We are a start-up, and research groups and growers are waiting for a tracked rover that arrives ready to drive, so that they can try their own instruments outdoors.
We want the first units in their hands this season and expect to learn from them.

1. About 50 rovers a year. Changes after the first trials must not scrap expensive tooling.
2. It carries 100 kg on level ground, with the load's centre up to 440 mm above the floor. Customers bolt on their own racks and instruments, in places we can't foresee.
3. Without payload it climbs 30 degrees.
4. It does at least 1 m/s on the level with full load, and turns on the spot. Drive power is 270 W in all, from 18 V.
5. Mean ground pressure on soft soil stays under 25 kPa at full load.
6. It straddles a plant row or stone 180 mm high and 180 mm wide.
7. Packed for transport it is at most 700 mm wide, 600 mm long and 430 mm high. With its battery it weighs at most 25 kg.
8. It runs on the 18 V slide-on tool packs that our users own (113 x 75 x 62 mm, 0.63 kg), changed without tools.
9. It is driven by radio or by satellite position. Loss of power or a press of the stop button must bring it to rest on any slope that it may drive. Releasing the button must not start it.
10. It works on paths, fields and gravel, in rain and mud. Users replace worn running gear with hand tools.
11. It is a middle-priced product: sound, not luxurious.
12. Our maker is a small workshop with machining, sheet metal, welding, printing and electronics assembly. Moulders, foundries, platers and catalogue suppliers are within reach.

## Design

**What the ground and the load ask**

I budget 19.9 kg with the battery, so 119.9 kg gross, or 1,176 N. Rolling drag on grass is taken as 0.10 of the weight. The track's pitch radius at the sprocket is 90 mm. Torque per side:

- Level, 100 kg: 1,176 x 0.10 x 0.09 / 2 = 5.3 N m.
- 30 degrees, empty: 195 x (0.50 + 0.087) x 0.09 / 2 = 5.2 N m.
- Turning on the spot with 100 kg, at 0.65 side friction: (0.65 x 1,176 x 0.2545 / 4) / 0.487 + 59 = 159 N, so 14 N m.

**Decisions**

1. **Two crawlers under a bridge.** A tub chassis between the tracks would be stiff, but it fills the space that must pass over plants. I put each track on its own frame and join the two by a bridge whose beams start 214 mm up. The electronics stand between its beams, on a deck.

2. **A track that is tall at the drive and low at the nose.** The sprocket end is 210 mm high and the idler end 130. The tall end holds a large sprocket, and the low nose saves rubber and weight. Two contact strips of 254.5 x 118 mm give 1,176 / 60,060 = 0.0196 MPa, or 19.6 kPa.

3. **One moulded track, the only mould I pay for.** A linked track needs 34 links a side, which is 3,400 links and their pins a year. Instead, natural rubber is pressed round a bought endless polyester belt. Lugs 14 mm high stand in two rows, and the wheels run in the 30 mm lane between them. The acetal sprocket has ten pockets in each face, staggered, because the lugs alternate left and right.

4. **Motors that lie along the arms.** A motor in line with the sprocket is simplest. But a 104 mm motor behind a 66 mm gearbox would reach to 21 mm from the middle and leave a 42 mm tunnel. A right-angle gearbox turns the motor along the sloping arm.

5. **A worm, not a planetary gearbox.** The 25:1 worm has a lead angle of 6.1 degrees, so it locks once friction exceeds about 0.108. That helps it stay parked, and one stage turns the corner, which a planetary gearbox can't; but it costs efficiency, which is about 70%. Running friction is then only about 0.045, so each motor also needs a spring-applied brake of 2 x 195 x 0.50 x 0.09 / 2 / 25 = 0.35 N m, twice what holds the empty rover at 30 degrees. A stored charge must keep it open, even with the pack gone, until the resistors have slowed the rover.
   - Speed: 3,250 / 25 = 130 rpm, which at 90 mm is 1.2 m/s.
   - Rated: 0.40 N m x 25 x 0.7 = 7.0; I rate it at 6.9 N m against 5.3 needed.
   - Peak: 1.06 N m at 25 A gives 18.5 N m; I count on 18 against 14 needed. The gearbox bears 20.
   - Key in the hub: 18 N m / 7.5 mm = 2.4 kN on 20 x 2 mm, or 60 MPa, which 7075 aluminium bears.

6. **T-slot profile for bridge and arms.** A welded frame would be lighter, but every new instrument would need a new hole. Slots in 30 x 30 profile take an M6 nut anywhere. With half the payload in the middle of a beam, 490 N x 316 mm / 4 = 38.7 N m. The slot lips alone give 1,140 mm³, so stress stays under 34 MPa.

7. **Flat and bent plates between bridge and track.** The track stands outboard of its posts. When a hard stop throws the whole weight onto the noses, about 600 N a side, the outer post is pushed with 600 x 102.5 / 34 = 1.8 kN and the inner one pulled with 1.2 kN. The inner one is 4 mm 5052 aluminium. In the outer one I estimate up to 180 MPa, close to that alloy's yield, so it is 4 mm S355 steel, zinc-plated, which yields at 355. The outer post's foot reaches under rail and front beam.

8. **Anti-tip wheels at the low end.** With the load at 440 mm, the rover starts to tip over its nose at 9.81 x 111 / 440 = 2.5 m/s². Grass takes 1.0 of that, which leaves 1.5 for the motors. Without current, relays close each motor on a resistor. A motor brakes with 0.044 N m per ampere and 0.04 of its own friction, and the worm, driven from its wheel, passes only 57%.
   - 1 ohm, with 0.3 in the winding, would pass 18 / 1.3 = 13.8 A. That is (13.8 x 0.044 + 0.04) x 25 / 0.57 = 28 N m a side, or 5.2 m/s².
   - I fit 6.8 ohm, which passes 18 / 7.1 = 2.5 A. That is (2.5 x 0.044 + 0.04) x 25 / 0.57 = 6.6 N m a side, or 2 x 6.6 / 0.09 / 119.9 = 1.2 m/s².
   - Two wheels, 110 mm ahead of the idlers and 19 mm off the floor, catch the rover where the ground or the worm brakes harder.

9. **Tension from the outside.** Two eccentrics keyed to the idler's axle bear on screw heads in the frame plates. A 5 mm key turns them together and moves the axle 5 mm each way. Jacking screws in each plate could pull the idler askew.

10. **A bought enclosure.** An ABS box with hinged lid, gasket and two draw latches needs no mould of ours; its supplier cuts the holes. The radio's heat passes to a finned sink on the lid.

11. **Stop circuit.** The button cuts the relay coils and clears a latch that only a new enable command sets. A separate 5 V supply keeps telemetry alive during a stop.

12. **Leads.** The battery feeds a 30 A fuse, main switch, stop relay and driver in 4 mm² wire. Each motor has two 2.5 mm² leads, which leave by a sealed port in the front wall, pass the deck's grommets and loop round the inner post. The radio's lead hangs slack between two clips so that the lid can open.

**Making fifty a year**

- Laser-cut plate: posts, hangers, forks, deck, frame plates, motor plates and electronics plate. Bearing seats in the frame plates are bored afterwards.
- Sawn profile: beams, rails, arms, heat sink and corner brackets.
- Turned: shafts, axles, hubs, spacers, idlers, rollers and end covers. The sprocket is milled.
- Bought: gearboxes, motors, bearings, enclosure, anti-tip wheels, dock, driver, autopilot, radio and satellite receiver.
- Our own boards: one power board and one LED ring.

**Putting it together**

1. Press bearings into wheels and frame plates.
2. Build each crawler on its inner plate. Lay the slack track over sprocket and rollers, draw the idler into its bight and push the axle through. Add the outer plate.
3. Load the slot nuts, then screw up beams, rails, posts, hangers and deck.
4. Hang arms and gearmotors; fit forks and anti-tip wheels.
5. Slide each crawler on from the side; fit circlip, plug and idler bolt. Set the tension, then lock nut and bolt.
6. Screw down the box, fit the wired plate, and pin on the lid.
7. Test with the tracks lifted, then on a ramp.

For service, the plug, circlip and idler bolt release a whole crawler, and the track is changed on a bench.

**Check against the brief**

- 50 a year, open to change: met except for the track's mould, which new lugs could scrap; cut samples must prove them before I order it. First units this season: not shown; delivery times have to be asked.
- 100 kg on the level: drive torque met on grass, 5.3 of 6.9 N m. That allows a drag of 0.10 x 6.9 / 5.3 = 0.13; soft soil has to be measured before I fix the gear ratio. Posts to be tested: I estimate up to 180 MPa in the outer ones in full braking, about half of what their steel yields at. A stop in reverse pushes the aluminium outer hangers much the same; their stress has to be worked out.
- Load centre at 440 mm: to be tested. Brake and grass together slow the rover by 1.2 + 1.0 = 2.2 m/s². Tipping starts at 2.5 over the nose, and at 9.81 x 143 / 440 = 3.2 over the tall end, where no wheels stand. So neither end should lift, but it stops later than with 1 ohm. Stops at full load, each end first, must still show this, since the drag and the worm's friction are guesses.
- 30 degrees empty: torque met, 5.2 of 6.9 N m; grip to be tested.
- 1 m/s: met at 18 V with 1.2 m/s, but with no margin on a nearly empty pack: 1.2 x 15 / 18 = 1.0 m/s, which has to be timed. Turning on the spot: torque met, but the current is cut back to 10 A after 10 s; a full turn, 3.14 x 0.487 = 1.5 m of track, fits in that above 0.15 m/s.
- 270 W at 18 V: met, 2 x 135 W.
- 25 kPa: met, 19.6 kPa.
- 180 x 180 mm passage: met, 206 mm high under the tie heads and over 200 mm wide between the motor leads.
- Size: met, 605 x 507 x 387 mm with the antenna folded. Upright it would reach 485.
- 25 kg: met on the budget of 19.9 kg; the pieces may add up to a kilogram more, which leaves 25 - 19.9 - 1 = 4.1 kg for brakes, battery case and the receiver's mast.
- Pack change without tools: met on the bare rover; missed under a rack that spans the lid, which has to be unbolted first. The pack needs a sealed case of its own on the left rail, over the track, from which it slides outward by hand; fit and seal have to be worked out.
- Rest on any slope: missed. The resistors brake less as speed falls, at 6.8 ohm they let the rover roll downhill faster than 1 ohm would, and the worm's friction can't be relied on to finish the job. That takes the brakes on the motors: their place on the motor's shaft, their leads and the charge that keeps them open have to be worked out, and then tested.
- No restart on release: met by the latch.
- Driving by radio or satellite position: to be tested. A load over the lid hides the satellite receiver, which then needs a mast and a longer lead; neither is in the model yet.
- Customers' own racks: met by the beams, where nuts slide in once an end cap is pulled; the beams close the rails' ends, so I pack a bag of M6 nuts that drop into the slot with each rover.
- Rain, mud and gravel: to be tested, since holes are cut in a sealed box and stones can jam the sprocket. The motors hang about 45 mm off the ground with no sealing specified; I must order them sealed.
- Running gear changed with hand tools: met for track, sprocket and wheels; single bearings need a press, so I supply spare wheels and frame plates with theirs fitted.
- Middle price: not costed; parts and hours must be priced first.

Other trade-offs: at rated current a 6 Ah pack lasts 6 / 20 = 0.3 h. There are no wheel encoders, so position is lost where satellites are hidden. Low end first, the anti-tip wheels touch a sudden ramp steeper than about 10 degrees before the tracks do. Whether the rover still gets onto a 30 degree slope that way has to be tested; if not, they must swing up.

The motor brakes, battery case and receiver's mast aren't in the model that follows yet. I won't release it without them.

design.py (build123d, millimetres) builds the pieces and their assembly, and ends with product, the parts list, where each made piece names the folder of its shop programs. Its other words: bodies: what moves as one, the first standing still; joins: how the copies of a body hold; joints: a tree, each at 0 in the pose drawn; stops: copies that meet at the end of a range; couples: gears, screws, belts and cables; rolls: how it runs on the floor; cables: drawn only; order: each copy with the way it comes from, and how far; show: about six seconds of the product at work; along: threaded on before the wire is fixed; carries: the load of its use; yearly: how many are made in a year; spec: the ratings, loads, sizes and flows of such a product; drives: what moves each axis; tools: tool points with their payload. Part 1 of 3:

FILE: design.py
"""SparkKit tracked rover: two crawler units under a T-slot bridge with a hinged electronics box."""

from functools import cache
from math import asin, atan, atan2, cos, degrees, hypot, pi, radians, sin, sqrt, tan

from build123d import *


BASE = (Align.CENTER, Align.CENTER, Align.MIN)
HUNG = (Align.CENTER, Align.CENTER, Align.MAX)
SIDES = {"left": -1, "right": 1}
LEAD_IN = 0.5
CLEAR = {3: 3.4, 4: 4.5, 5: 5.5, 6: 6.6, 8: 9, 10: 10.5}  # clearance holes by thread
PITCH = {3: 0.5, 4: 0.7, 5: 0.8, 6: 1, 8: 1.25, 10: 1.5, 12: 1.75}
SOCKET_HEAD = {3: (5.5, 2.5), 4: (7, 3), 5: (8.5, 4), 6: (10, 5), 8: (13, 6)}  # head diameter and key

# Track
WIDTH = 605
TRACK_W = 118
TRACK_X = (WIDTH - TRACK_W) / 2
DRIVE_Y, DRIVE_Z = 148, 105
WHEELBASE = 254.5  # the loop holds a whole number of ribs at the sprocket's pitch
IDLER_Y, IDLER_Z = DRIVE_Y - WHEELBASE, 65
RIB_H, CARCASS = 11, 7
BELT_T = RIB_H + CARCASS
CORD_DEPTH, CORD_W, CORD_T = 15, 108, 1.2  # the cord ply on the pitch line, so far under the rib tips
NOTCH_L, NOTCH_W = 10, 1.5  # left inside each edge by the fins that carry the ply in the mould
DRIVE_PITCH_R, IDLER_PITCH_R = DRIVE_Z - CORD_DEPTH, IDLER_Z - CORD_DEPTH
WEDGE = 2 * atan((DRIVE_Z - IDLER_Z) / WHEELBASE)  # between the two runs, in radians
DRIVE_WRAP, IDLER_WRAP = DRIVE_PITCH_R * (pi + WEDGE), IDLER_PITCH_R * (pi - WEDGE)
RIBS = 34
RIB_PITCH = (2 * WHEELBASE + DRIVE_WRAP + IDLER_WRAP) / RIBS
FIRST_RIB = 11  # behind the idler's axis, on the lower run
RIB_TOP, RIB_FLANK = 5, 2.5
SHOE_L, SHOE_W, SHOE_FLARE = 11, 10, 4
BULGE_L, BULGE_W, BULGE_FLARE = 3, 8, 2.5
BLOCK_W, BLOCK_L, BLOCK_H, BLOCK_FLANK = 9, 6.5, 8, 1.5
RIDGES, RIDGE_PITCH, RIDGE_W, RIDGE_H, RIDGE_FLANK = 5, 3, 1.3, 0.8, 20
RIDGE_FROM, RIDGE_L, RIDGE_STEP = 10, 29, 1.5
LANE_W = 30  # between the two rows of lugs
LUG_H, LUG_L, LUG_TOP_L, LUG_TAPER = 14, 24, 11.5, 0.25
LUG_CREST, LUG_TOE = (18.5, 23), 56  # from the middle of the track

# Sprocket, hub and drive shaft
SPROCKET_D, SPROCKET_W, SPROCKET_WEB, SPROCKET_RECESS = 2 * (DRIVE_Z - BELT_T), 48, 10, 124
POCKETS, POCKET_AT, POCKET_R, POCKET_FLARE = 10, 73.5, 7.5, 22
POCKET_STAGGER = (0, 180 / POCKETS)  # the outer face's row, and the inner one's
SPROCKET_PHASE = {side: degrees((FIRST_RIB + rib * RIB_PITCH - WHEELBASE) / DRIVE_PITCH_R) - 90 for side, rib in ((1, 10), (-1, 11))}
WINDOW_D, WINDOW_AT = 25, 45
WHEEL_W = 28  # hub, idler and rollers
HUB_D, HUB_FLANGE_D, HUB_FLANGE_T, HUB_SCREWS, HUB_PCD = 30, 60, 8, 5, 46
HUB_PILOT = HUB_D - 0.04
HUB_SCREW_AT = [(HUB_PCD / 2 * cos(2 * pi * k / HUB_SCREWS), HUB_PCD / 2 * sin(2 * pi * k / HUB_SCREWS)) for k in range(HUB_SCREWS)]
BEARING_BORE, BEARING_D, BEARING_W = 15, 28, 7  # ball bearing 6902, sealed both sides
BEARING_SHOULDER = 25
SHAFT_D = BEARING_BORE - 0.02
KEY_W, KEY_L, KEY_SHAFT, KEY_HUB = 5, 25, 3, 2.3  # DIN 6885 A 5 x 5 x 25
CLIP_GROOVE_D, CLIP_GROOVE_W, CLIP_T, CLIP_LAND = 14.3, 1.1, 1, 2  # DIN 471, 15
CLIP_PLAY = 0.2  # between the groove and the gearbox's hollow output
SHAFT_COLLAR_D = 19
SHAFT_TAP, SHAFT_SHORT = 12, 0.6  # the shaft ends short of the outer bearing, so that its screw clamps rings, spacers and hub
END_WASHER_D, END_WASHER_T = 19, 4
SPACER_D, SPACER_BORE, SPACER_L = 19, 15.25, WHEEL_W - 2 * BEARING_W

# Track frame, idler and rollers
FRAME_T, FRAME_GAP = 10, WHEEL_W + 2 * SPACER_L
FRAME_SEAT, WHEEL_SEAT = BEARING_D - 0.01, BEARING_D - 0.1  # press fits in aluminium and in acetal; shoulders keep the rings when warm
IDLER_D, ROLLER_D, WHEEL_CHAMFER = 2 * (IDLER_Z - BELT_T), 60, 2
WHEEL_BORE, WHEEL_RELIEF = SPACER_D + 0.5, 1  # the bore keeps the spacer between the bearings in line; the relief clears the inner rings
ROLLER_Y, ROLLER_Z = (-25, 39), BELT_T + ROLLER_D / 2
ROLLER_SPIGOT, ROLLER_TAP = 4, 17
ROLLER_AXLE_L = FRAME_GAP + 2 * ROLLER_SPIGOT
TENSION = 5  # the idler's travel each way
NOSE = 20  # from the idler's axis to the plate's end
FRAME_LOW, FRAME_EAR = -55, 11
FRAME_HEAD = [(24, -20, 20), (24, 26, 22), (-WHEELBASE - NOSE, -23, 12), (-WHEELBASE - NOSE, FRAME_LOW, 12)]
FRAME_WINDOWS = [(-50, -14, 32), (-102, -22, 32), (-146, -28, 30), (-208, -33, 22)]
FRAME_FIXTURE_HOLES = [(-75, -33), (-177, -20)]
AXLE_SLOT_W = 15.3
ECCENTRIC_D, ECCENTRIC_T, ECCENTRIC_BORE = 36, 5, 15.2  # two of them, keyed to the idler's axle, tension the track
ECCENTRIC_STOP = sqrt((ECCENTRIC_D / 2 + SOCKET_HEAD[6][0] / 2) ** 2 - TENSION**2)  # the screw head that each bears on, behind the slot's middle
FLANGE_SPACER_D, FLANGE_SPACER_T = 28, 3  # the idler's spacers span the slots
AXLE_COLLAR_D, AXLE_TAP = 25, 17.5
AXLE_SHORT = 2  # the seat ends so far inside the outer eccentric, so that the nut clamps the stack on thin plates too
AXLE_KEYWAY_W, AXLE_KEYWAY_AT, AXLE_KEYWAY_R, TAB_PLAY = 5, 6.1, 2, 0.2
AXLE_THREAD, AXLE_THREAD_L, AXLE_CHAMFER, AXLE_RELIEF_D, AXLE_RELIEF_L = 12, 18, 1.2, 9.4, 3
AXLE_SOCKET, SOCKET_PLAY, AXLE_SOCKET_L, AXLE_PILOT_L = 5, 0.1, 6, 9  # for the hexagon key that turns it

# T-slot profile 30 x 30, slot 8
PROFILE, PROFILE_R = 30, 2
SLOT_OPEN, SLOT_LIP, SLOT_W, SLOT_DEPTH, SLOT_BEVEL = 8.2, 2.1, 16.6, 9, 4
PROFILE_CORE, PROFILE_VOID, PROFILE_VOID_AT = 6.8, 3.4, 11.6
CORE_NOTCH_W, CORE_NOTCH_TO = 1.8, 5
CAP_T = 3

# Arms: s runs up the arm from the drive axis, n stands square to it
ARM_X, ARM_SLOPE, ARM_N = 158, 22, 91
ARM_FROM, ARM_TO = -308, 24
POST_T, POST_W, POST_BELOW = 4, 40, 15
POST_SCREWS_S, HANGER_SCREWS_S, FORK_SCREWS_S = (-251, -227), (-11, 14), (-296, -279)
POST_SPACER_D = 25
BEND_R, FOOT_W, FOOT_RELIEF = 5, 28, 5
POST_NOSE, POST_FLARE = 3, (8, 33)  # the outer post's bend runs on so far past the front beam's middle, and its leg flares to it between these depths
HANGER_FRONT, HANGER_LOW_N, HANGER_LOW_S = 86, 53, -39
FORK_T, FORK_W, FORK_TIP, FORK_TO = 3, 36, 14, -270
FORK_SPARE_HOLES, FORK_SPARE_D = [(0, -13), (0, 13), (35, 0), (51, 0)], 4
TIP_S, TIP_D, TIP_W, TIP_BORE = -356, 74, 23, 10  # anti-tip wheel
SLEEVE_D, SLEEVE_BORE, SLEEVE_CHAMFER = TIP_BORE - 0.2, 6.2, 0.3

# Bridge
BRIDGE_Z = 214  # 4 over the ribs' tips at the sprocket
BEAM_L, BEAM_Y = 360, (-145, 155)
RAIL_L = BEAM_Y[1] - BEAM_Y[0] - PROFILE
RAIL_FRONT, RAIL_BACK = BEAM_Y[0] + PROFILE / 2, BEAM_Y[1] - PROFILE / 2
BEAM_FRONT, BEAM_BACK = BEAM_Y[0] - PROFILE / 2, BEAM_Y[1] + PROFILE / 2
RAIL_Z = BRIDGE_Z + PROFILE / 2
BRACKET, BRACKET_T, BRACKET_W, BRACKET_HOLE = 25, 4, 25, 16
RAIL_SCREW = 31  # second screw of a post, from the beam
POST_HEAD_L = 37  # the inner post's head lies against the front beam and ends short of the box
LOAD_Z = 440  # the payload's centre, on a rack over the lid
DECK_W, DECK_L, DECK_T = 236, 326, 3
DECK_Y = (BEAM_Y[0] + BEAM_Y[1]) / 2
DECK_GROOVES, DECK_PITCH, DECK_GROOVE_W, DECK_GROOVE_DEPTH = 9, 21, 14, 1.5
DECK_SCREW_X = 104
DECK_VENT_W, DECK_VENT_L, DECK_VENT_Y = 8, 44, (-87, -29, 29, 87)
DECK_WIRE_Y = -110
GROMMET_HOLE, GROMMET_BORE, GROMMET_D, GROMMET_LIP = 20, 15, 25, 2  # rubber grommet 20 x 15 for a 3 mm panel
TIE_X, TIE_W, TIE_T, TIE_BACK = (-77, 51), 4.8, 1.3, -122

# Gearmotor
RATIO, WORM_N, MODULE = 25, 30, 1.75
WHEEL_PITCH_R = RATIO * MODULE / 2
WORM_PITCH_R = WORM_N - WHEEL_PITCH_R
CHAMBER_D, CHAMBER_W, WORM_BORE = 51, 20, 21
CASE_STEPS = [(66, 36), (56, 50), (50, 66)]  # diameter and width about the output axis
CASE_W = CASE_STEPS[-1][1]
BARREL_D, BARREL_END = 40, 39
FLANGE_S, FLANGE_T, FLANGE_W, FLANGE_H, FLANGE_R = -48, 6, 70, 84, 14
FLANGE_HOLES = (48, 62)
LUG_N, LUG_TOP, LUG_BOLTS_S = 63, 73, (-29, 0)
TIE_BOSS_AT, TIE_BOSS_ANGLES, TIE_BOSS_L = 35, (-51, -135), 54
OUTPUT_W, OUTPUT_BEARING, OUTPUT_SEAL = 52, (25, 47, 12), (25, 37)  # hollow output on 6005 bearings, which carry the crawler's tall end
WORM_BEARING, WORM_BEARINGS_S = (12, 24, 6), (-36, 20)  # 6901, sealed both sides
WORM_CLIP_GROOVE_D, WORM_CLIP_GROOVE_W, WORM_CLIP_T, WORM_CLIP_BORE, WORM_CLIP_GAP = 25.2, 1.3, 1.2, 20, 4  # DIN 472, 24; one behind each bearing takes the worm's thrust
WORM_CLIPS = [(WORM_BEARINGS_S[0], -1), (WORM_BEARINGS_S[1] + WORM_BEARING[2], 1)]  # each bearing's outer face, and the way it looks
MOTOR_PLATE_T = 4
MOTOR_D, MOTOR_L, MOTOR_SCREWS, BELL_STEP_AT = 68, 104, 42, 13
MOTOR_PILOT, MOTOR_PILOT_L = WORM_BEARING[1] - 0.03, MOTOR_PLATE_T + 3  # through the plate into the worm's bore, which centres the motor
MOTOR_SHAFT_L, MOTOR_SHAFT_PLAY = 22, 0.03
MOTOR_S = FLANGE_S - MOTOR_PLATE_T
CAN_START, CAN_END = -10, 22 - MOTOR_L  # between the two bells, from the motor's face
CAN_BORE, MAGNET_L, MAGNET_ARC = 60, 46, 130  # the can's wall carries the flux of two Y30 ferrite magnets
ARMATURE_D, WINDING_D, AIR_GAP = 48, 42, 0.5
COVER_D, COVER_FLATS, COVER_T = 75, 67, 4
COVER_NECK_D, COVER_NECK_L, COVER_SPIGOT_L, COVER_BORE = WORM_BEARING[1] - 0.1, 6.4, 9.5, 21
COVER_BEAD_D, COVER_CREST, COVER_LEAD, COVER_BACK = WORM_BEARING[1] + 0.6, 0.8, 20, 30  # the bead's diameter, its crest and its two slopes
COVER_FINGERS, COVER_SLIT_W = 6, 6  # they snap into a groove in the worm's bore: on with 45 N, off with 60

# Along the drive shaft and the idler axle, from their inner ends
FRAME_IN = TRACK_X - FRAME_GAP / 2 - FRAME_T
FRAME_OUT = TRACK_X + FRAME_GAP / 2 + FRAME_T
SHAFT_X = ARM_X - OUTPUT_W / 2 - CLIP_PLAY - CLIP_GROOVE_W - CLIP_LAND
SHAFT_COLLAR = (ARM_X + OUTPUT_W / 2 - SHAFT_X, TRACK_X - FRAME_GAP / 2 - BEARING_W - SHAFT_X)
SHAFT_L = TRACK_X + FRAME_GAP / 2 + BEARING_W - SHAFT_SHORT - SHAFT_X
SHAFT_KEYS = (ARM_X - SHAFT_X, TRACK_X - SHAFT_X)
AXLE_X = ARM_X + PROFILE / 2 + POST_T
AXLE_COLLAR_L, AXLE_SEAT_END = FRAME_IN - ECCENTRIC_T - AXLE_X, FRAME_OUT + ECCENTRIC_T - AXLE_SHORT - AXLE_X
AXLE_L = AXLE_SEAT_END + AXLE_THREAD_L

# Box and lid, a stock moulded enclosure whose supplier cuts the holes, about the middle of the box's underside
BOX_Y = -8
BOX_W, BOX_D, BOX_H, BOX_R, BOX_DRAFT, WALL = 281, 177, 100, 7, 1.5, 3
BOX_LEAN = BOX_H * tan(radians(BOX_DRAFT))
RIM, RIM_H, SKIRT_T, SEAM = 8, 8, 3, 0.5
RIB_T, EDGE_R, ROOT_R = 2, 2, 1.5
LID_TOP, LID_LEAN = 130, 1
RIM_Y = BOX_D / 2 + RIM
GUIDE_T, GUIDE_H, GUIDE_L, GUIDE_Y = 3.5, 7, 14, (-73, 73)
GASKET_W, GASKET_T, GASKET_OUT = 4, 3, 1.5  # the gasket's middle lies outside the wall's face
TONGUE_W, TONGUE_H = 1.2, 1  # the box's tongue sinks 0.5 into the silicone, which pulls each bail with 80 N
HINGE_X, HINGE_L, KNUCKLE_L, KNUCKLE_D, HINGE_OUT, HINGE_PIN, HINGE_HOLE = 103, 60, 29, 10.5, 6, 3, 3.4
HINGE_Y = -RIM_Y - HINGE_OUT
HINGE_RIB_T, HINGE_RIB_H = 3, RIM_H + 2
LID_OPENS, HEEL, HEEL_T = 105, 7.5, 3
LATCH_X, LATCH_W, LATCH_OUT, LATCH_Z, LATCH_PIN = 109, 20, 4.5, 95, 2.5
LATCH_Y = RIM_Y + LATCH_OUT
LEVER_T, LEVER_FACE, LEVER_FROM, LEVER_TO, LEVER_TAIL = 1, 5, -5.5, -27, 11
LATCH_OPENS, LATCH_FREE, BAIL_OPEN = 100, 60, -110
BAIL_WIRE, BAIL_W, BAIL_PIVOT, BAIL_SEAT = 2, 29, (-2.5, -13), (-1, 15)
BAIL_L = hypot(BAIL_SEAT[0] - BAIL_PIVOT[0], BAIL_SEAT[1] - BAIL_PIVOT[1])
PADLOCK_W, PADLOCK_L, PADLOCK_HOLE = 34, 13, 6
PIN_GRIP = 0.1  # the box's holes are so much smaller than the pins' shanks, and 0.3 smaller than their knurls
PORT_D, PORT_Z, PORT_CHAMFER = 25, 55, 0.8
LEAD_SEAL_D, LEAD_SEAL_T, LEAD_SLIT = 28, 6, 0.15  # a foam plug squeezed into the hole; the leads go in from its rim by slits, their plugs on
MOTOR_LEAD_D, PUCK_LEAD_D, RING_LEAD_D, RING_LEADS_D = 3.5, 4, 1.3, 3  # the ring's three leads share a hole in it
MOTOR_LEADS_AT, PUCK_LEAD_AT, RING_LEADS_AT = [(7.5, -1.5), (3, -6.5), (-3, -6.5), (-7.5, -1.5)], (-5, 5.5), (3, 4)  # in the port
FLOOR_SCREWS = (2 * DECK_SCREW_X, 100)  # from below into blind bosses, so that the floor stays shut
BOSS_D, BOSS_H, BOSSES = 12, 6, (224, 132)
INSERT_D, INSERT_L, TIP_ROOM = 6.3, 6, 1  # the enclosure's own M4 inserts, moulded in, and the room under them for a screw's tip
SWITCH_Z, ROCKER_Y, STOP_Y = 62, 28, -10  # on the right wall
ROCKER_FACE, ROCKER_CUT, ROCKER_R = (33, 26), (28.5, 22), 2
STOP_D, STOP_HOLE, STOP_FLANGE_D, STOP_HEAD_D = 19, 19.5, 25, 30
PUCK_AT, PUCK_D, PUCK_H, PUCK_SCREWS = (-79, -50), 68, 27, 18
PUCK_SEAM, PUCK_LENS = 17.5, (9, 22)
ANTENNA_AT, ANTENNA_H, ANTENNA_L, ANTENNA_YAW, ANTENNA_RISE = (59, -54), 33, 108, 5, 3
SINK_AT, SINK_W, SINK_L, SINK_T = (65, 22), 130, 85, 5
FINS, FIN_PITCH, FIN_T, FIN_H = 20, 6.2, 2, 6
SINK_SCREWS, RADIO_SCREWS = (16 * FIN_PITCH, 60), (14 * FIN_PITCH, 32)  # between the fins
SINK_SCREW_AT = [(i * SINK_SCREWS[0] / 2, j * SINK_SCREWS[1] / 2) for i in (-1, 0, 1) for j in (-1, 1)]
RADIO, RADIO_EARS, RADIO_WINDOW = (76, 46, 15), 95, (97, 50)
SINK_GASKET, PUCK_GASKET_D = (111, 70), 26
SINK_GASKET_T, SINK_GASKET_FITTED = 2, 1.3  # soft closed-cell EPDM, ASTM D1056 2A1, which the lid squeezes all round its window
FLAT_GASKET_T, FLAT_GASKET_FITTED = 1, 0.8  # under the puck and both switches
RING_D, RING_BORE, RING_LEDS, BOARD_T = 46, 30, 16, 1.6
RING_PAD_AT, RING_PADS = 21.5, [-(k + 0.5) * 360 / RING_LEDS for k in (2, 1, 3)]  # supply, data and return, between the LEDs

# Electronics plate and what it carries
TRAY_W, TRAY_D, TRAY_T, TRAY_Z = 240, 148, 2, WALL + BOSS_H
TRAY_TOP = TRAY_Z + TRAY_T
DOCK_Y, DOCK_FLANGE_W, DOCK_FLANGE_H, DOCK_SCREWS, DOCK_SCREWS_Z = 20, 72, 100, (44, 50), 60
STANDOFF_D, STANDOFF_L = 4.2, 10
BOARD_Z = TRAY_Z + STANDOFF_L
POWER_AT, POWER_SIZE, POWER_HOLES = (29, 36), (150, 76), [(x, y) for x in (-70, 0, 70) for y in (-33, 33)]
BRAKE_PITCH, BRAKE_PLUGS_Y = 35, -23.4  # the two motors' relays, resistors and plugs lie alike, side by side
POWER_PLUGS = {
    "J1": (-58, 22), "J2": (-13, 22), "J3": (61, 22), "J4": (-14, -31), "J5": (-45, -31),
    **{name: (x + k * BRAKE_PITCH, BRAKE_PLUGS_Y) for x, names in ((17.5, ("J6", "J8")), (5.5, ("J7", "J9"))) for k, name in enumerate(names)},
}
XT60S, XT30S, FUSE_AT = ("J1", "J2", "J3"), ("J6", "J7", "J8", "J9"), (-36, 22)
XT60, XT30 = (15.5, 8.1, 24, 7.2, 4.5), (10.2, 5.2, 16.5, 5, 1.8)  # length, width and mated height, then the pins' pitch and their holes
SIGNAL_WAYS = 10
SIGNAL_PITCH, SIGNAL_H = 2.5, 9.8  # JST XH, mated
DRIVER_AT, DRIVER_SIZE, DRIVER_HOLES = (62, -36), (90, 60), (82, 52)
PILOT_AT, PILOT_SIZE, PAD_SIZE = (-58, -46), (84, 44, 18), (72, 36, 4)
CLIP_SIZE, CLIP_EYE, LID_CLIP_AT, WALL_CLIP_AT = 14, 3.5, (10, -68), (-88, 74)  # they hold the radio's lead on each side of its loop


def on_arm(s, n=ARM_N):
    """The y and z of a point that lies s along the arm and n above the drive axis."""
    slope = radians(ARM_SLOPE)
    return DRIVE_Y + s * cos(slope) - n * sin(slope), DRIVE_Z + s * sin(slope) + n * cos(slope)


def less(point, origin):
    return point[0] - origin[0], point[1] - origin[1]


def polar(radius, angle):
    return radius * cos(radians(angle)), radius * sin(radians(angle))


def corners(size, at=(0, 0)):
    return [(at[0] + i * size[0] / 2, at[1] + j * size[1] / 2) for i in (-1, 1) for j in (-1, 1)]


def rounded_outline(points):
    """A sketch through corners (x, y, radius)."""
    with BuildSketch() as sketch:
        Polygon(*[p[:2] for p in points], align=None)
        for x, y, radius in points:
            if radius:
                fillet(sketch.vertices().sort_by_distance((x, y, 0))[0], radius)
    return sketch.sketch


def round_edges(part, diameter):
    """The circular edges of that diameter."""
    return [e for e in part.edges().filter_by(GeomType.CIRCLE) if abs(2 * e.radius - diameter) < 1e-3]


def end_edges(part, diameter):
    """Those of them that lie on the part's two end faces."""
    box = part.bounding_box()
    return [e for e in round_edges(part, diameter) if min(abs(e.arc_center.Z - box.min.Z), abs(e.arc_center.Z - box.max.Z)) < 1e-3]


def turned(*points):
    """A round solid from its half section, (radius, z)."""
    with BuildPart() as part:
        with BuildSketch(Plane.XZ):
            Polygon(*points, align=None)
        revolve(axis=Axis.Z)
    return part.part


@cache
def make_ring(bore, outside, height):
    with BuildPart() as ring:
        Cylinder(outside / 2, height, align=BASE)
        Cylinder(bore / 2, height, align=BASE, mode=Mode.SUBTRACT)
    return ring.part


# ---- Track, about the drive axis


def track_outline(depth):
    """The track's loop, so far under the rib tips."""
    big, small, top = DRIVE_Z - depth, IDLER_Z - depth, 90 + degrees(WEDGE)
    idler = Vector(-WHEELBASE, IDLER_Z - DRIVE_Z)
    with BuildSketch(Plane.YZ) as loop:
        with BuildLine():
            Line(idler + (0, -small), (0, -big))
            ThreePointArc((0, -big), (big, 0), polar(big, top))
            Line(polar(big, top), idler + polar(small, top))
            ThreePointArc(idler + polar(small, top), idler + (-small, 0), idler + (0, -small))
        make_face()
    return loop.sketch


def track_point(run):
    """The y, z and outward angle of the pitch line, so far along it from under the idler."""
    run %= RIBS * RIB_PITCH
    top = 90 + degrees(WEDGE)
    if run < WHEELBASE:
        return run - WHEELBASE, -DRIVE_PITCH_R, -90
    if (run := run - WHEELBASE) < DRIVE_WRAP:
        angle = degrees(run / DRIVE_PITCH_R) - 90
        return *polar(DRIVE_PITCH_R, angle), angle
    if (run := run - DRIVE_WRAP) < WHEELBASE:
        y, z = polar(DRIVE_PITCH_R, top)
        return y - run * cos(WEDGE), z - run * sin(WEDGE), top
    angle = top + degrees((run - WHEELBASE) / IDLER_PITCH_R)
    y, z = polar(IDLER_PITCH_R, angle)
    return y - WHEELBASE, z + IDLER_Z - DRIVE_Z, angle


def on_track(rib, depth):
    """A place at that rib's number, so far under the rib tips, with z outward."""
    y, z, angle = track_point(FIRST_RIB + rib * RIB_PITCH)
    return Pos(0, y, z) * Rot(angle - 90, 0, 0) * Pos(0, 0, CORD_DEPTH - depth)


def track_rib(bulge):
    """A cross rib with a shoe at each end and a bulge to one side; it is trimmed with the track."""
    edge, half = TRACK_W / 2 + 2, RIB_TOP / 2
    shoe = [(edge, -half), (edge, SHOE_L), (TRACK_W / 2 - SHOE_W, SHOE_L), (TRACK_W / 2 - SHOE_W - SHOE_FLARE, half)]
    middle = [(BULGE_W / 2 + BULGE_FLARE, half), (BULGE_W / 2, half + BULGE_L), (-BULGE_W / 2, half + BULGE_L), (-BULGE_W / 2 - BULGE_FLARE, half)]
    other = [(-x, y) for x, y in shoe[::-1]]
    points = shoe + middle + other if bulge > 0 else shoe + other + [(-x, -y) for x, y in middle]
    with BuildPart() as rib:
        with BuildSketch(Plane.XY.offset(-3)):
            Polygon(*points, align=None)
            offset(amount=RIB_FLANK, kind=Kind.INTERSECTION)
        with BuildSketch(Plane.XY.offset(RIB_H + 0.5)):
            Polygon(*points, align=None)
        loft(ruled=True)
    return rib.part


def track_block():
    with BuildPart() as block:
        with BuildSketch(Plane.XY.offset(-1)):
            Rectangle(BLOCK_W + 2 * BLOCK_FLANK, BLOCK_L + 2 * BLOCK_FLANK)
        with BuildSketch(Plane.XY.offset(BLOCK_H)):
            Rectangle(BLOCK_W, BLOCK_L)
        loft(ruled=True)
    return block.part


def track_ridges():
    """Two panels of fine ridges; they reach into the carcass, which curves away under them."""
    root = RIDGE_W / 2 + 2 * tan(radians(RIDGE_FLANK))
    with BuildPart() as ridges:
        for k in range(RIDGES):
            with BuildSketch(Plane.YZ.offset(RIDGE_FROM)):
                with Locations(((k - (RIDGES - 1) / 2) * RIDGE_PITCH, RIDGE_H)):
                    Polygon((-root, -2), (root, -2), (RIDGE_W / 2, 0), (-RIDGE_W / 2, 0), align=None)
            extrude(amount=RIDGE_L + k * RIDGE_STEP)
        mirror(about=Plane.YZ)
    return ridges.part


def track_lug():
    """A drive lug: a wedge that rises from the track's edge to the lane."""
    def plan(start, end, length):
        far = length / 2 - LUG_TAPER * (end - start)
        return (start, -length / 2), (end, -far), (end, far), (start, length / 2)

    with BuildPart() as lug:
        with BuildSketch(Plane.XY.offset(0.5)):
            Polygon(*plan(LANE_W / 2, LUG_TOE, LUG_L), align=None)
        with BuildSketch(Plane.XY.offset(-LUG_H)):
            Polygon(*plan(*LUG_CREST, LUG_TOP_L), align=None)
        loft(ruled=True)
    return lug.part


@cache
def make_cord_ply():
    with BuildPart() as ply:
        extrude(track_outline(CORD_DEPTH - CORD_T / 2), amount=CORD_W / 2, both=True)
        extrude(track_outline(CORD_DEPTH + CORD_T / 2), amount=CORD_W / 2, both=True, mode=Mode.SUBTRACT)
    return ply.part


@cache
def track_body():
    ribs, block, ridges, lug = (track_rib(1), track_rib(-1)), track_block(), track_ridges(), track_lug()
    with BuildPart() as track:
        extrude(track_outline(RIB_H), amount=TRACK_W / 2 + 1, both=True)
        add([on_track(k, RIB_H) * ribs[k % 2] for k in range(RIBS)])
        extrude(track_outline(0), amount=TRACK_W / 2, both=True, mode=Mode.INTERSECT)
        extrude(track_outline(BELT_T), amount=TRACK_W, both=True, mode=Mode.SUBTRACT)
        add([on_track(k, BELT_T) * Rot(0, 0, 180 * k) * lug for k in range(RIBS)])  # left and right in turn
        add([on_track(k + 0.5, RIB_H) * block for k in range(RIBS)])
        add([on_track(k + 0.5, RIB_H) * ridges for k in range(RIBS)])
        with Locations(*[on_track(k + 0.5, CORD_DEPTH + CORD_T / 4) for k in range(0, RIBS, 2)]), GridLocations(TRACK_W, 0, 2, 1):
            Box(2 * NOTCH_L, NOTCH_W, CARCASS, align=HUNG, mode=Mode.SUBTRACT)
    return track.part


@cache
def make_track():
    with BuildPart() as track:
        add(track_body())
        add(make_cord_ply(), mode=Mode.SUBTRACT)
    return track.part


# ---- Running gear


def pocket_flank(radius, length):
    """Where a lug pocket's flank leaves its round end of that radius, and a point so far along it."""
    x, y = polar(radius, 90 + POCKET_FLARE)
    along = polar(length, POCKET_FLARE)
    return (POCKET_AT + x, y), (POCKET_AT + x + along[0], y + along[1])


@cache
def make_sprocket():
    (x0, y0), (x1, y1) = pocket_flank(POCKET_R, 22)
    with BuildSketch() as pocket:
        with BuildLine():
            Polyline((x0, -y0), (x1, -y1), (x1, y1), (x0, y0))
            ThreePointArc((x0, y0), (POCKET_AT - POCKET_R, 0), (x0, -y0))
        make_face()
    with BuildPart() as sprocket:
        Cylinder(SPROCKET_D / 2, SPROCKET_W)
        for face, stagger in zip((Plane.XY, Plane.XY.rotated((180, 0, 0))), POCKET_STAGGER):
            with BuildSketch(face.offset(SPROCKET_WEB / 2)):
                Circle(SPROCKET_RECESS / 2)
            extrude(amount=SPROCKET_W, mode=Mode.SUBTRACT)
            with BuildSketch(face.offset(WHEEL_W / 2)):
                with PolarLocations(0, POCKETS, stagger):
                    add(pocket.sketch)
            extrude(amount=SPROCKET_W, mode=Mode.SUBTRACT)
        Hole(HUB_D / 2)
        chamfer(round_edges(sprocket.part, HUB_D), LEAD_IN)
        with PolarLocations(HUB_PCD / 2, HUB_SCREWS):
            Hole(CLEAR[5] / 2)
        with PolarLocations(WINDOW_AT, HUB_SCREWS, start_angle=180 / HUB_SCREWS):
            Hole(WINDOW_D / 2)
    return sprocket.part


@cache
def make_hub():
    with BuildPart() as hub:
        Cylinder(HUB_PILOT / 2, WHEEL_W)
        with Locations((0, 0, SPROCKET_WEB / 2)):
            Cylinder(HUB_FLANGE_D / 2, HUB_FLANGE_T, align=BASE)
        Hole(BEARING_BORE / 2)
        chamfer(end_edges(hub.part, HUB_PILOT) + end_edges(hub.part, BEARING_BORE), LEAD_IN)
        Box(BEARING_BORE / 2 + KEY_HUB, KEY_W, WHEEL_W, align=(Align.MIN, Align.CENTER, Align.CENTER), mode=Mode.SUBTRACT)
        with PolarLocations(HUB_PCD / 2, HUB_SCREWS):
            Hole(5 / 2)
    return hub.part


@cache
def make_drive_shaft():
    with BuildPart() as shaft:
        Cylinder(SHAFT_D / 2, SHAFT_L, align=BASE)
        chamfer(end_edges(shaft.part, SHAFT_D), LEAD_IN)
        with Locations((0, 0, SHAFT_COLLAR[0])):
            Cylinder(SHAFT_COLLAR_D / 2, SHAFT_COLLAR[1] - SHAFT_COLLAR[0], align=BASE)
        with BuildSketch(Plane.XY.offset(CLIP_LAND)):
            Circle(SHAFT_D)
            Circle(CLIP_GROOVE_D / 2, mode=Mode.SUBTRACT)
        extrude(amount=CLIP_GROOVE_W, mode=Mode.SUBTRACT)
        with BuildSketch(Plane.YZ.offset(BEARING_BORE / 2 - KEY_SHAFT)):
            with Locations(*[(0, z) for z in SHAFT_KEYS]):
                SlotOverall(KEY_L, KEY_W, rotation=90)
        extrude(amount=KEY_W, mode=Mode.SUBTRACT)
        with Locations((0, 0, SHAFT_L)):
            Hole(6 / 2, SHAFT_TAP)
    return shaft.part


@cache
def make_end_washer():
    with BuildPart() as washer:
        Cylinder(END_WASHER_D / 2, END_WASHER_T, align=BASE)
        Hole(CLEAR[6] / 2)
    return washer.part


@cache
def make_spacer():
    with BuildPart() as spacer:
        Cylinder(SPACER_D / 2, SPACER_L)
        Hole(SPACER_BORE / 2)
    return spacer.part


@cache
def make_idler_spacer():
    with BuildPart() as spacer:
        Cylinder(SPACER_D / 2, SPACER_L, align=BASE)
        Cylinder(FLANGE_SPACER_D / 2, FLANGE_SPACER_T, align=BASE)
        Hole(SPACER_BORE / 2)
    return spacer.part


@cache
def make_eccentric():
    """About the idler's axle, with its tab and its high side along x."""
    with BuildPart() as eccentric:
        with BuildSketch() as flat:
            with Locations((TENSION, 0)):
                Circle(ECCENTRIC_D / 2)
            Circle(ECCENTRIC_BORE / 2, mode=Mode.SUBTRACT)
            with Locations((AXLE_KEYWAY_AT + TAB_PLAY, 0)):
                Rectangle(AXLE_KEYWAY_W, AXLE_KEYWAY_W - TAB_PLAY, align=(Align.MIN, Align.CENTER))
            fillet(flat.face().inner_wires()[0].vertices(), 0.3)
        extrude(amount=ECCENTRIC_T)
    return eccentric.part


def running_wheel(diameter):
    """A plain wheel for the lane between the lugs, with a bearing seat in each face."""
    with BuildPart() as wheel:
        Cylinder(diameter / 2, WHEEL_W)
        chamfer(end_edges(wheel.part, diameter), WHEEL_CHAMFER)
        Hole(WHEEL_BORE / 2)
        with Locations(*[(0, 0, way * (WHEEL_W - BEARING_W) / 2) for way in (-1, 1)]):
            Cylinder(WHEEL_SEAT / 2, BEARING_W, mode=Mode.SUBTRACT)
            Cylinder(BEARING_SHOULDER / 2, BEARING_W + 2 * WHEEL_RELIEF, mode=Mode.SUBTRACT)
        chamfer(end_edges(wheel.part, WHEEL_SEAT), LEAD_IN)
    return wheel.part


@cache
def make_idler():
    return running_wheel(IDLER_D)


@cache
def make_roller():
    return running_wheel(ROLLER_D)


@cache
def make_roller_axle():
    with BuildPart() as axle:
        Cylinder(SHAFT_D / 2, ROLLER_AXLE_L)
        chamfer(end_edges(axle.part, SHAFT_D), LEAD_IN)
        with Locations(*[(0, 0, way * (ROLLER_AXLE_L - ROLLER_TAP) / 2) for way in (-1, 1)]):
            Cylinder(8 / 2, ROLLER_TAP, mode=Mode.SUBTRACT)
    return axle.part


@cache
def make_idler_axle():
    with BuildPart() as axle:
        Cylinder(AXLE_COLLAR_D / 2, AXLE_COLLAR_L, align=BASE)
        Cylinder(SHAFT_D / 2, AXLE_SEAT_END, align=BASE)
        chamfer(axle.edges().sort_by(Axis.Z)[-1], LEAD_IN)
        Cylinder(AXLE_RELIEF_D / 2, AXLE_L, align=BASE)
        with Locations((0, 0, AXLE_L)):
            Cylinder(AXLE_THREAD / 2, AXLE_THREAD_L - AXLE_RELIEF_L, align=HUNG)
        chamfer(end_edges(axle.part, AXLE_THREAD), AXLE_CHAMFER)
        Cylinder(10 / 2, AXLE_TAP, align=BASE, mode=Mode.SUBTRACT)
        with BuildSketch(Plane.YZ.offset(AXLE_KEYWAY_AT)):  # the keyway runs out in the collar
            with Locations((0, AXLE_COLLAR_L - AXLE_KEYWAY_R)):
                RectangleRounded(AXLE_KEYWAY_W, AXLE_L, AXLE_KEYWAY_R, align=(Align.CENTER, Align.MIN))
        extrude(amount=AXLE_COLLAR_D, mode=Mode.SUBTRACT)
        with Locations((0, 0, AXLE_L)):
            Hole(AXLE_SOCKET / 2, AXLE_PILOT_L)
        with BuildSketch(Plane.XY.offset(AXLE_L)):
            RegularPolygon((AXLE_SOCKET + SOCKET_PLAY) / 2, 6, major_radius=False)
        extrude(amount=-AXLE_SOCKET_L, mode=Mode.SUBTRACT)
    return axle.part


FRAME_IDLER = (-WHEELBASE, IDLER_Z - DRIVE_Z)
FRAME_ROLLERS = [(y - DRIVE_Y, ROLLER_Z - DRIVE_Z) for y in ROLLER_Y]
FRAME_STOP = (FRAME_IDLER[0] + ECCENTRIC_STOP, FRAME_IDLER[1])


def frame_blank():
    """A track frame plate before its seats are bored."""
    ears = []
    for x, y in FRAME_ROLLERS:
        tip = y - FRAME_EAR * sqrt(2)
        ears += [(x - (FRAME_LOW - tip), FRAME_LOW, 10), (x, tip, FRAME_EAR), (x + (FRAME_LOW - tip), FRAME_LOW, 10)]
    with BuildSketch() as blank:
        add(rounded_outline(FRAME_HEAD + ears))
        Circle(BEARING_SHOULDER / 2, mode=Mode.SUBTRACT)
        with Locations(FRAME_IDLER):
            SlotCenterToCenter(2 * TENSION, AXLE_SLOT_W, mode=Mode.SUBTRACT)
        for x, y, diameter in FRAME_WINDOWS:
            with Locations((x, y)):
                Circle(diameter / 2, mode=Mode.SUBTRACT)
        with Locations(*FRAME_ROLLERS, *FRAME_FIXTURE_HOLES):
            Circle(CLEAR[8] / 2, mode=Mode.SUBTRACT)
    return blank.sketch


@cache
def make_left_frame_plate():
    with BuildPart() as plate:
        extrude(frame_blank(), amount=FRAME_T)
        with Locations((0, 0, FRAME_T)):
            Hole(FRAME_SEAT / 2, BEARING_W)
        with Locations(*[(x, y, FRAME_T) for x, y in FRAME_ROLLERS]):
            Hole(BEARING_BORE / 2, ROLLER_SPIGOT)
        chamfer(end_edges(plate.part, FRAME_SEAT) + end_edges(plate.part, BEARING_BORE), LEAD_IN)
        with Locations(FRAME_STOP):
            Hole(6 / 2)
    return plate.part


def other_hand(piece):
    with BuildPart() as part:
        mirror(piece, about=Plane.XY)
    return part.part


@cache
def make_right_frame_plate():
    return other_hand(make_left_frame_plate())


# ---- Profiles, posts and forks


def profile_points():
    """The outline of the T-slot section, and its four corner voids."""
    h, lip, floor = PROFILE / 2, PROFILE / 2 - SLOT_LIP, PROFILE / 2 - SLOT_DEPTH
    slot = [(h, -SLOT_OPEN / 2), (lip, -SLOT_OPEN / 2), (lip, -SLOT_W / 2), (floor + SLOT_BEVEL, -SLOT_W / 2), (floor, SLOT_BEVEL - SLOT_W / 2)]
    quarter = [(x, y, 0) for x, y in slot] + [(x, -y, 0) for x, y in slot[::-1]] + [(h, h, PROFILE_R)]
    outline = []
    for _ in range(4):
        outline += quarter
        quarter = [(-y, x, r) for x, y, r in quarter]
    return outline, corners((2 * PROFILE_VOID_AT, 2 * PROFILE_VOID_AT))


@cache
def profile_section():
    outline, voids = profile_points()
    with BuildSketch() as section:
        add(rounded_outline(outline))
        Circle(PROFILE_CORE / 2, mode=Mode.SUBTRACT)
        for angle in (45, -45):
            Rectangle(2 * CORE_NOTCH_TO, CORE_NOTCH_W, rotation=angle, mode=Mode.SUBTRACT)
        with Locations(*voids):
            Rectangle(PROFILE_VOID, PROFILE_VOID, mode=Mode.SUBTRACT)
    return section.sketch


def profile(length):
    with BuildPart() as bar:
        extrude(profile_section(), amount=length / 2, both=True)
    return bar.part


@cache
def make_beam():
    return profile(BEAM_L)


@cache
def make_rail():
    return profile(RAIL_L)


@cache
def make_arm():
    return profile(ARM_TO - ARM_FROM)


@cache
def make_corner_bracket():
    with BuildPart() as bracket:
        with BuildSketch():
            Rectangle(BRACKET, BRACKET_T, align=Align.MIN)
            Rectangle(BRACKET_T, BRACKET, align=Align.MIN)
        extrude(amount=BRACKET_W / 2, both=True)
        with Locations(Location((BRACKET_HOLE, 0, 0), (90, 0, 0)), Location((0, BRACKET_HOLE, 0), (0, 90, 0))):
            Cylinder(CLEAR[6] / 2, 2 * BRACKET_T, mode=Mode.SUBTRACT)
    return bracket.part


IDLER, DRIVE = (IDLER_Y, IDLER_Z), (DRIVE_Y, DRIVE_Z)
POST_TOP = BRIDGE_Z + PROFILE - 2
BEND_Z = BRIDGE_Z - POST_T - BEND_R  # where an outer post begins to bend into its foot
POST_FRONT, POST_BACK = IDLER_Y - POST_W / 2, IDLER_Y + POST_W / 2
POST_NOSE_Y = BEAM_Y[0] - POST_NOSE
POST_RAIL_Y = (RAIL_FRONT + BRACKET_HOLE, RAIL_FRONT + RAIL_SCREW)
HANGER_RAIL_Y = (RAIL_BACK - BRACKET_HOLE, RAIL_BACK - RAIL_SCREW)


def post_leg(*upper):
    """A post's flat about the idler's axis: its lower end, then the upper corners."""
    with BuildSketch() as leg:
        add(rounded_outline([(-POST_W / 2, -POST_BELOW, 10), (POST_W / 2, -POST_BELOW, 10), *[(*less(p, IDLER), p[2]) for p in upper]]))
        SlotCenterToCenter(2 * TENSION, CLEAR[10], mode=Mode.SUBTRACT)
        with Locations(*[less(on_arm(s), IDLER) for s in POST_SCREWS_S]):
            Circle(CLEAR[6] / 2, mode=Mode.SUBTRACT)
    return leg.sketch


def hanger_leg(*upper):
    """A gearbox hanger's flat about the drive axis: its lower edges follow the gearbox, then it runs through the upper corners."""
    slope = tan(radians(ARM_SLOPE))
    y, z = on_arm(HANGER_LOW_S, HANGER_LOW_N)
    points = [(HANGER_FRONT, z + (y - HANGER_FRONT) / slope, 8), (y, z, 4), (RAIL_BACK, z + (RAIL_BACK - y) * slope, 6), *upper]
    with BuildSketch() as leg:
        add(rounded_outline([(*less(p, DRIVE), p[2]) for p in points]))
        with Locations(*[less(on_arm(s, LUG_N), DRIVE) for s in LUG_BOLTS_S]):
            Circle(CLEAR[6] / 2, mode=Mode.SUBTRACT)
    return leg.sketch


def outer_post_leg():
    return post_leg((POST_BACK, BEND_Z, 0), (POST_NOSE_Y, BEND_Z, 0), (POST_NOSE_Y, BEND_Z - POST_FLARE[0], 10), (POST_FRONT, BEND_Z - POST_FLARE[1], 20))


def outer_hanger_leg():
    return hanger_leg((BEAM_BACK, BEND_Z - 8, 10), (BEAM_BACK, BEND_Z, 0), (RAIL_BACK, BEND_Z, 0), (RAIL_BACK, BEND_Z - 7, 4), (HANGER_FRONT, BEND_Z - 33, 5))


@cache
def make_inner_post():
    """Its head lies against the front beam, as the inner hanger does against the rear one: the rail between the beams sets the wheelbase."""
    head = RAIL_FRONT + POST_HEAD_L
    with BuildPart() as post:
        extrude(post_leg(
            (POST_BACK, BRIDGE_Z - 10, 5), (head, BRIDGE_Z - 3, 5), (head, POST_TOP, 3), (RAIL_FRONT, POST_TOP, 3), (RAIL_FRONT, BRIDGE_Z + 5, 3), (POST_FRONT, BRIDGE_Z, 3),
        ), amount=POST_T)
        with Locations(*[less((y, RAIL_Z), IDLER) for y in POST_RAIL_Y]):
            Hole(CLEAR[6] / 2)
    return post.part


@cache
def make_inner_hanger():
    with BuildPart() as hanger:
        extrude(hanger_leg((RAIL_BACK, POST_TOP, 3), (HANGER_FRONT, POST_TOP, 3)), amount=POST_T)
        with Locations(*[less((y, RAIL_Z), DRIVE) for y in HANGER_RAIL_Y], *[less(on_arm(s), DRIVE) for s in HANGER_SCREWS_S]):
            Hole(CLEAR[6] / 2)
    return hanger.part


# The feet seen from above: along the rover, and inward from the end of the bend. The post's ends in a flat toe under the front beam.
FOOT_OUT = BEND_R + POST_T
FOOT_IN, FOOT_TOE = FOOT_W - FOOT_OUT, BEAM_FRONT - IDLER_Y
POST_BEND, HANGER_BEND = (POST_NOSE_Y - IDLER_Y, POST_W / 2), (RAIL_BACK - DRIVE_Y, BEAM_BACK - DRIVE_Y)
POST_FOOT = [(POST_BEND[0], 0, 0), (POST_BEND[1], 0, 0), (POST_BEND[1], FOOT_IN, 2), (FOOT_TOE, FOOT_IN, 2), (FOOT_TOE, -FOOT_OUT, 2),
             (POST_BEND[0] - FOOT_RELIEF, -FOOT_OUT, 2), (POST_BEND[0] - FOOT_RELIEF, 3, 2), (POST_BEND[0], 3, 2)]
HANGER_FOOT = [(HANGER_BEND[0], 0, 0), (HANGER_BEND[1], 0, 0), (HANGER_BEND[1], FOOT_IN, 2), (HANGER_BEND[0], FOOT_IN, 2)]
POST_FOOT_HOLES, HANGER_FOOT_HOLES = (0, BEAM_Y[0] - IDLER_Y), (BEAM_Y[1] - DRIVE_Y,)


def footed(leg, height, bend, foot, holes):
    """A leg that is bent, at that height, into a foot under the bridge."""
    with BuildPart() as part:
        extrude(leg, amount=POST_T)
        with BuildSketch(Plane.YZ.offset(bend[0])):
            with Locations((height, -BEND_R)):
                Circle(BEND_R + POST_T)
                Circle(BEND_R, mode=Mode.SUBTRACT)
                Rectangle(FOOT_W, FOOT_W, align=Align.MIN, mode=Mode.INTERSECT)
        extrude(amount=bend[1] - bend[0])
        with BuildSketch(Plane((0, height + BEND_R, -BEND_R), x_dir=(1, 0, 0), z_dir=(0, 1, 0))):
            add(rounded_outline(foot))
            with Locations(*[(x, PROFILE / 2 - BEND_R) for x in holes]):
                Circle(CLEAR[6] / 2, mode=Mode.SUBTRACT)
        extrude(amount=POST_T)
    return part.part


@cache
def make_right_post():
    return footed(outer_post_leg(), BEND_Z - IDLER_Z, POST_BEND, POST_FOOT, POST_FOOT_HOLES)


@cache
def make_left_post():
    return other_hand(make_right_post())


@cache
def make_right_hanger():
    return footed(outer_hanger_leg(), BEND_Z - DRIVE_Z, HANGER_BEND, HANGER_FOOT, HANGER_FOOT_HOLES)


@cache
def make_left_hanger():
    return other_hand(make_right_hanger())


@cache
def make_post_spacer():
    with BuildPart() as spacer:
        Cylinder(POST_SPACER_D / 2, PROFILE)
        Hole(CLEAR[10] / 2)
    return spacer.part


@cache
def make_fork_plate():
    with BuildPart() as plate:
        with BuildSketch():
            with Locations((-FORK_TIP, 0)):
                RectangleRounded(FORK_TO - TIP_S + FORK_TIP, FORK_W, 3, align=(Align.MIN, Align.CENTER))
        extrude(amount=FORK_T)
        with Locations((0, 0), *[(s - TIP_S, 0) for s in FORK_SCREWS_S]):
            Hole(CLEAR[6] / 2)
        with Locations(*FORK_SPARE_HOLES):
            Hole(FORK_SPARE_D / 2)
    return plate.part


@cache
def make_wheel_sleeve():
    with BuildPart() as sleeve:
        Cylinder(SLEEVE_D / 2, PROFILE)
        chamfer(end_edges(sleeve.part, SLEEVE_D), SLEEVE_CHAMFER)
        Hole(SLEEVE_BORE / 2)
    return sleeve.part


DECK_GROOVES_X = [(k - (DECK_GROOVES - 1) / 2) * DECK_PITCH for k in range(DECK_GROOVES)]
DECK_HOLES = corners((2 * DECK_SCREW_X, BEAM_Y[1] - BEAM_Y[0]))
DECK_BOX_HOLES = corners(FLOOR_SCREWS, (0, BOX_Y - DECK_Y))


def deck_blank():
    with BuildSketch() as blank:
        RectangleRounded(DECK_W, DECK_L, 4)
        with Locations(*DECK_HOLES):
            Circle(CLEAR[6] / 2, mode=Mode.SUBTRACT)
        with Locations(*[(x, y) for x in DECK_GROOVES_X for y in DECK_VENT_Y]):
            SlotOverall(DECK_VENT_L, DECK_VENT_W, rotation=90, mode=Mode.SUBTRACT)
        with Locations(*[(way * DECK_SCREW_X, DECK_WIRE_Y - DECK_Y) for way in (-1, 1)]):
            Circle(GROMMET_HOLE / 2, mode=Mode.SUBTRACT)
        with Locations(*DECK_BOX_HOLES):
            Circle(CLEAR[4] / 2, mode=Mode.SUBTRACT)
        with Locations(*[(x, TIE_BACK + TIE_T / 2 - DECK_Y) for x in TIE_X]):
            RectangleRounded(TIE_W + 2.2, 4, 0.8, mode=Mode.SUBTRACT)
    return blank.sketch


@cache
def make_deck():
    with BuildPart() as deck:
        extrude(deck_blank(), amount=DECK_T)
        with Locations(*[(x, 0) for x in DECK_GROOVES_X]):  # they leave ribs on the underside
            Box(DECK_GROOVE_W, DECK_L, DECK_GROOVE_DEPTH, align=BASE, mode=Mode.SUBTRACT)
    return deck.part


# ---- Gearmotor


MOTOR_SCREW_AT = [(way * MOTOR_SCREWS / 2, 0) for way in (-1, 1)]
SUNK_M4 = 9.2  # countersink for ISO 10642 M4

def motor_plate_blank():
    with BuildSketch() as blank:
        RectangleRounded(FLANGE_W, FLANGE_H, FLANGE_R)
        Circle(WORM_BEARING[1] / 2 + 0.15, mode=Mode.SUBTRACT)
        with Locations(*corners(FLANGE_HOLES)):
            Circle(CLEAR[5] / 2, mode=Mode.SUBTRACT)
    return blank.sketch


@cache
def make_motor_plate():
    with BuildPart() as plate:
        extrude(motor_plate_blank(), amount=MOTOR_PLATE_T)
        with Locations(*[(x, y, MOTOR_PLATE_T) for x, y in MOTOR_SCREW_AT]):
            CounterSinkHole(CLEAR[4] / 2, SUNK_M4 / 2, counter_sink_angle=90)
    return plate.part


def cover_bead(diameter):
    """How far from the cover's disc the bead's back slope reaches that diameter."""
    return COVER_NECK_L + (diameter - COVER_NECK_D) / 2 / tan(radians(COVER_BACK))


def cover_spigot():
    """The spigot's outside from its tip to the disc: diameter, and distance from the disc."""
    crest = cover_bead(COVER_BEAD_D)
    tip = COVER_BEAD_D - 2 * (COVER_SPIGOT_L - crest - COVER_CREST) * tan(radians(COVER_LEAD))
    return [(tip, COVER_SPIGOT_L), (COVER_BEAD_D, crest + COVER_CREST), (COVER_BEAD_D, crest), (COVER_NECK_D, COVER_NECK_L), (COVER_NECK_D, 0)]


@cache
def make_end_cover():
    with BuildPart() as cover:
        Cylinder(COVER_D / 2, COVER_T, align=BASE)
        Box(COVER_FLATS, COVER_D, COVER_T, align=BASE, mode=Mode.INTERSECT)
        add(turned((COVER_BORE / 2, 0), (COVER_BORE / 2, -COVER_SPIGOT_L), *[(d / 2, -z) for d, z in cover_spigot()]))
        with PolarLocations(0, COVER_FINGERS // 2, angular_range=180):
            Box(COVER_D, COVER_SLIT_W, COVER_SPIGOT_L, align=HUNG, mode=Mode.SUBTRACT)
    return cover.part


def worm_plane(s):
    """Square to the worm, in the gearbox's frame, with z up the arm."""
    return Plane((0, s, WORM_N), x_dir=(1, 0, 0), z_dir=(0, 1, 0))


@cache
def make_gearbox_case():
    bosses = [(0, *polar(TIE_BOSS_AT, angle)) for angle in TIE_BOSS_ANGLES]
    with BuildPart() as case:
        for diameter, width in CASE_STEPS:
            Cylinder(diameter / 2, width, rotation=(0, 90, 0))
        with Locations(*bosses):
            Cylinder(4.5, TIE_BOSS_L, rotation=(0, 90, 0))
            Cylinder(3.5, TIE_BOSS_L + 6, rotation=(0, 90, 0))  # heads of the case's own screws
        with BuildSketch(Plane.YZ):
            for angle in TIE_BOSS_ANGLES:
                Rectangle(TIE_BOSS_AT, 6, align=(Align.MIN, Align.CENTER), rotation=angle)
        extrude(amount=TIE_BOSS_L / 2, both=True)
        with BuildSketch(Plane.YZ.offset(-13)):  # the joint between the case's halves
            Circle(TIE_BOSS_AT + 6)
            Circle(CASE_STEPS[0][0] / 2 - 0.6, mode=Mode.SUBTRACT)
            with Locations(*[b[1:] for b in bosses]):
                Circle(3.9, mode=Mode.SUBTRACT)
        extrude(amount=0.6, mode=Mode.SUBTRACT)
        with BuildSketch(worm_plane(FLANGE_S)):
            Circle(BARREL_D / 2)
        extrude(amount=BARREL_END - FLANGE_S)
        with BuildSketch(worm_plane(FLANGE_S)):
            RectangleRounded(FLANGE_W, FLANGE_H, FLANGE_R)
            with Locations(*corners(FLANGE_HOLES)):
                Circle(5 / 2, mode=Mode.SUBTRACT)
        extrude(amount=FLANGE_T)
        with BuildSketch(Plane.YZ):  # the lug between the hangers
            Polygon((FLANGE_S + 1, WORM_N), (10, WORM_N), (10, LUG_TOP - 2), (FLANGE_S + 1, LUG_TOP - 2), align=None)
            with Locations(*[(s, LUG_N) for s in LUG_BOLTS_S]):
                Circle(CLEAR[6] / 2, mode=Mode.SUBTRACT)
        extrude(amount=PROFILE / 2, both=True)
        # Wheel chamber, bearing seats, the worm's bore and its circlips' grooves
        for diameter, width in ((CHAMBER_D, CHAMBER_W), (OUTPUT_BEARING[1], CHAMBER_W + 2 * OUTPUT_BEARING[2]), (OUTPUT_SEAL[1], CASE_W)):
            Cylinder(diameter / 2, width, rotation=(0, 90, 0), mode=Mode.SUBTRACT)
        add(worm_plane(0).location * worm_bore(), mode=Mode.SUBTRACT)
        for s, way in WORM_CLIPS:
            with BuildSketch(worm_plane(s)):
                Circle(WORM_CLIP_GROOVE_D / 2)
            extrude(amount=way * WORM_CLIP_GROOVE_W, mode=Mode.SUBTRACT)
    return case.part


def worm_bore():
    """From the motor's register, past both bearing seats, to the end cover's groove."""
    seat, groove = WORM_BEARING[1] / 2, COVER_BEAD_D / 2 + 0.1
    first, second, floor = WORM_BEARINGS_S[0] + WORM_BEARING[2], WORM_BEARINGS_S[1], BARREL_END - COVER_SPIGOT_L + 0.5
    return turned(
        (0, FLANGE_S), (seat + LEAD_IN, FLANGE_S), (seat, FLANGE_S + LEAD_IN), (seat, first), (WORM_BORE / 2, first), (WORM_BORE / 2, second), (seat, second),
        (seat, floor), (groove, floor), (groove, BARREL_END - cover_bead(2 * groove)), (seat, BARREL_END - cover_bead(2 * seat)),
        (seat, BARREL_END - LEAD_IN), (seat + LEAD_IN, BARREL_END), (0, BARREL_END),
    )


@cache
def make_worm_wheel():  # to its pitch circle
    with BuildPart() as wheel:
        Cylinder(OUTPUT_BEARING[0] / 2, OUTPUT_W)
        Cylinder(15, CHAMBER_W)
        Cylinder(WHEEL_PITCH_R - 0.1, 14)
        Hole(BEARING_BORE / 2)
        Box(BEARING_BORE / 2 + KEY_HUB, KEY_W, OUTPUT_W, align=(Align.MIN, Align.CENTER, Align.CENTER), mode=Mode.SUBTRACT)
    return wheel.part


def motor_shaft_end(play=0):
    """The motor's 8 mm shaft with its flat."""
    with BuildSketch() as section:
        Circle(4 + play)
        with Locations((3.2 + play, 0)):
            Rectangle(2, 8, align=(Align.MIN, Align.CENTER), mode=Mode.SUBTRACT)
    return section.sketch


@cache
def make_worm():  # to its pitch circle
    start, end = MOTOR_S + MOTOR_PILOT_L + 1, WORM_BEARINGS_S[1] + WORM_BEARING[2]
    with BuildPart() as worm:
        with Locations((0, 0, start)):
            Cylinder(WORM_BEARING[0] / 2, end - start, align=BASE)
        Cylinder(WORM_PITCH_R - 0.1, 30)
        with Locations((0, 0, WORM_BEARINGS_S[0] + WORM_BEARING[2] + 2), (0, 0, WORM_BEARINGS_S[1] - 2)):
            Cylinder(7.5, 4)
        with BuildSketch(Plane.XY.offset(start)):
            add(motor_shaft_end(MOTOR_SHAFT_PLAY))
        extrude(amount=MOTOR_SHAFT_L - MOTOR_PILOT_L, mode=Mode.SUBTRACT)
    return worm.part


@cache
def make_worm_circlip():  # without its lugs
    with BuildPart() as ring:
        with BuildSketch():
            Circle(WORM_CLIP_GROOVE_D / 2)
            Circle(WORM_CLIP_BORE / 2, mode=Mode.SUBTRACT)
            Rectangle(WORM_CLIP_GROOVE_D, WORM_CLIP_GAP, align=(Align.MIN, Align.CENTER), mode=Mode.SUBTRACT)
        extrude(amount=WORM_CLIP_T / 2, both=True)
    return ring.part


@cache
def make_lip_seal(bore, outside):
    a, b = bore / 2 - 0.6, outside / 2 + 0.15  # lip and rim as moulded; both are squeezed in
    return turned((a, 0), (a + 1.8, 0), (a + 2.4, 4.5), (b - 1.5, 4.5), (b - 1.5, 0), (b, 0), (b, 6), (a + 1.6, 6), (a, 1.5))
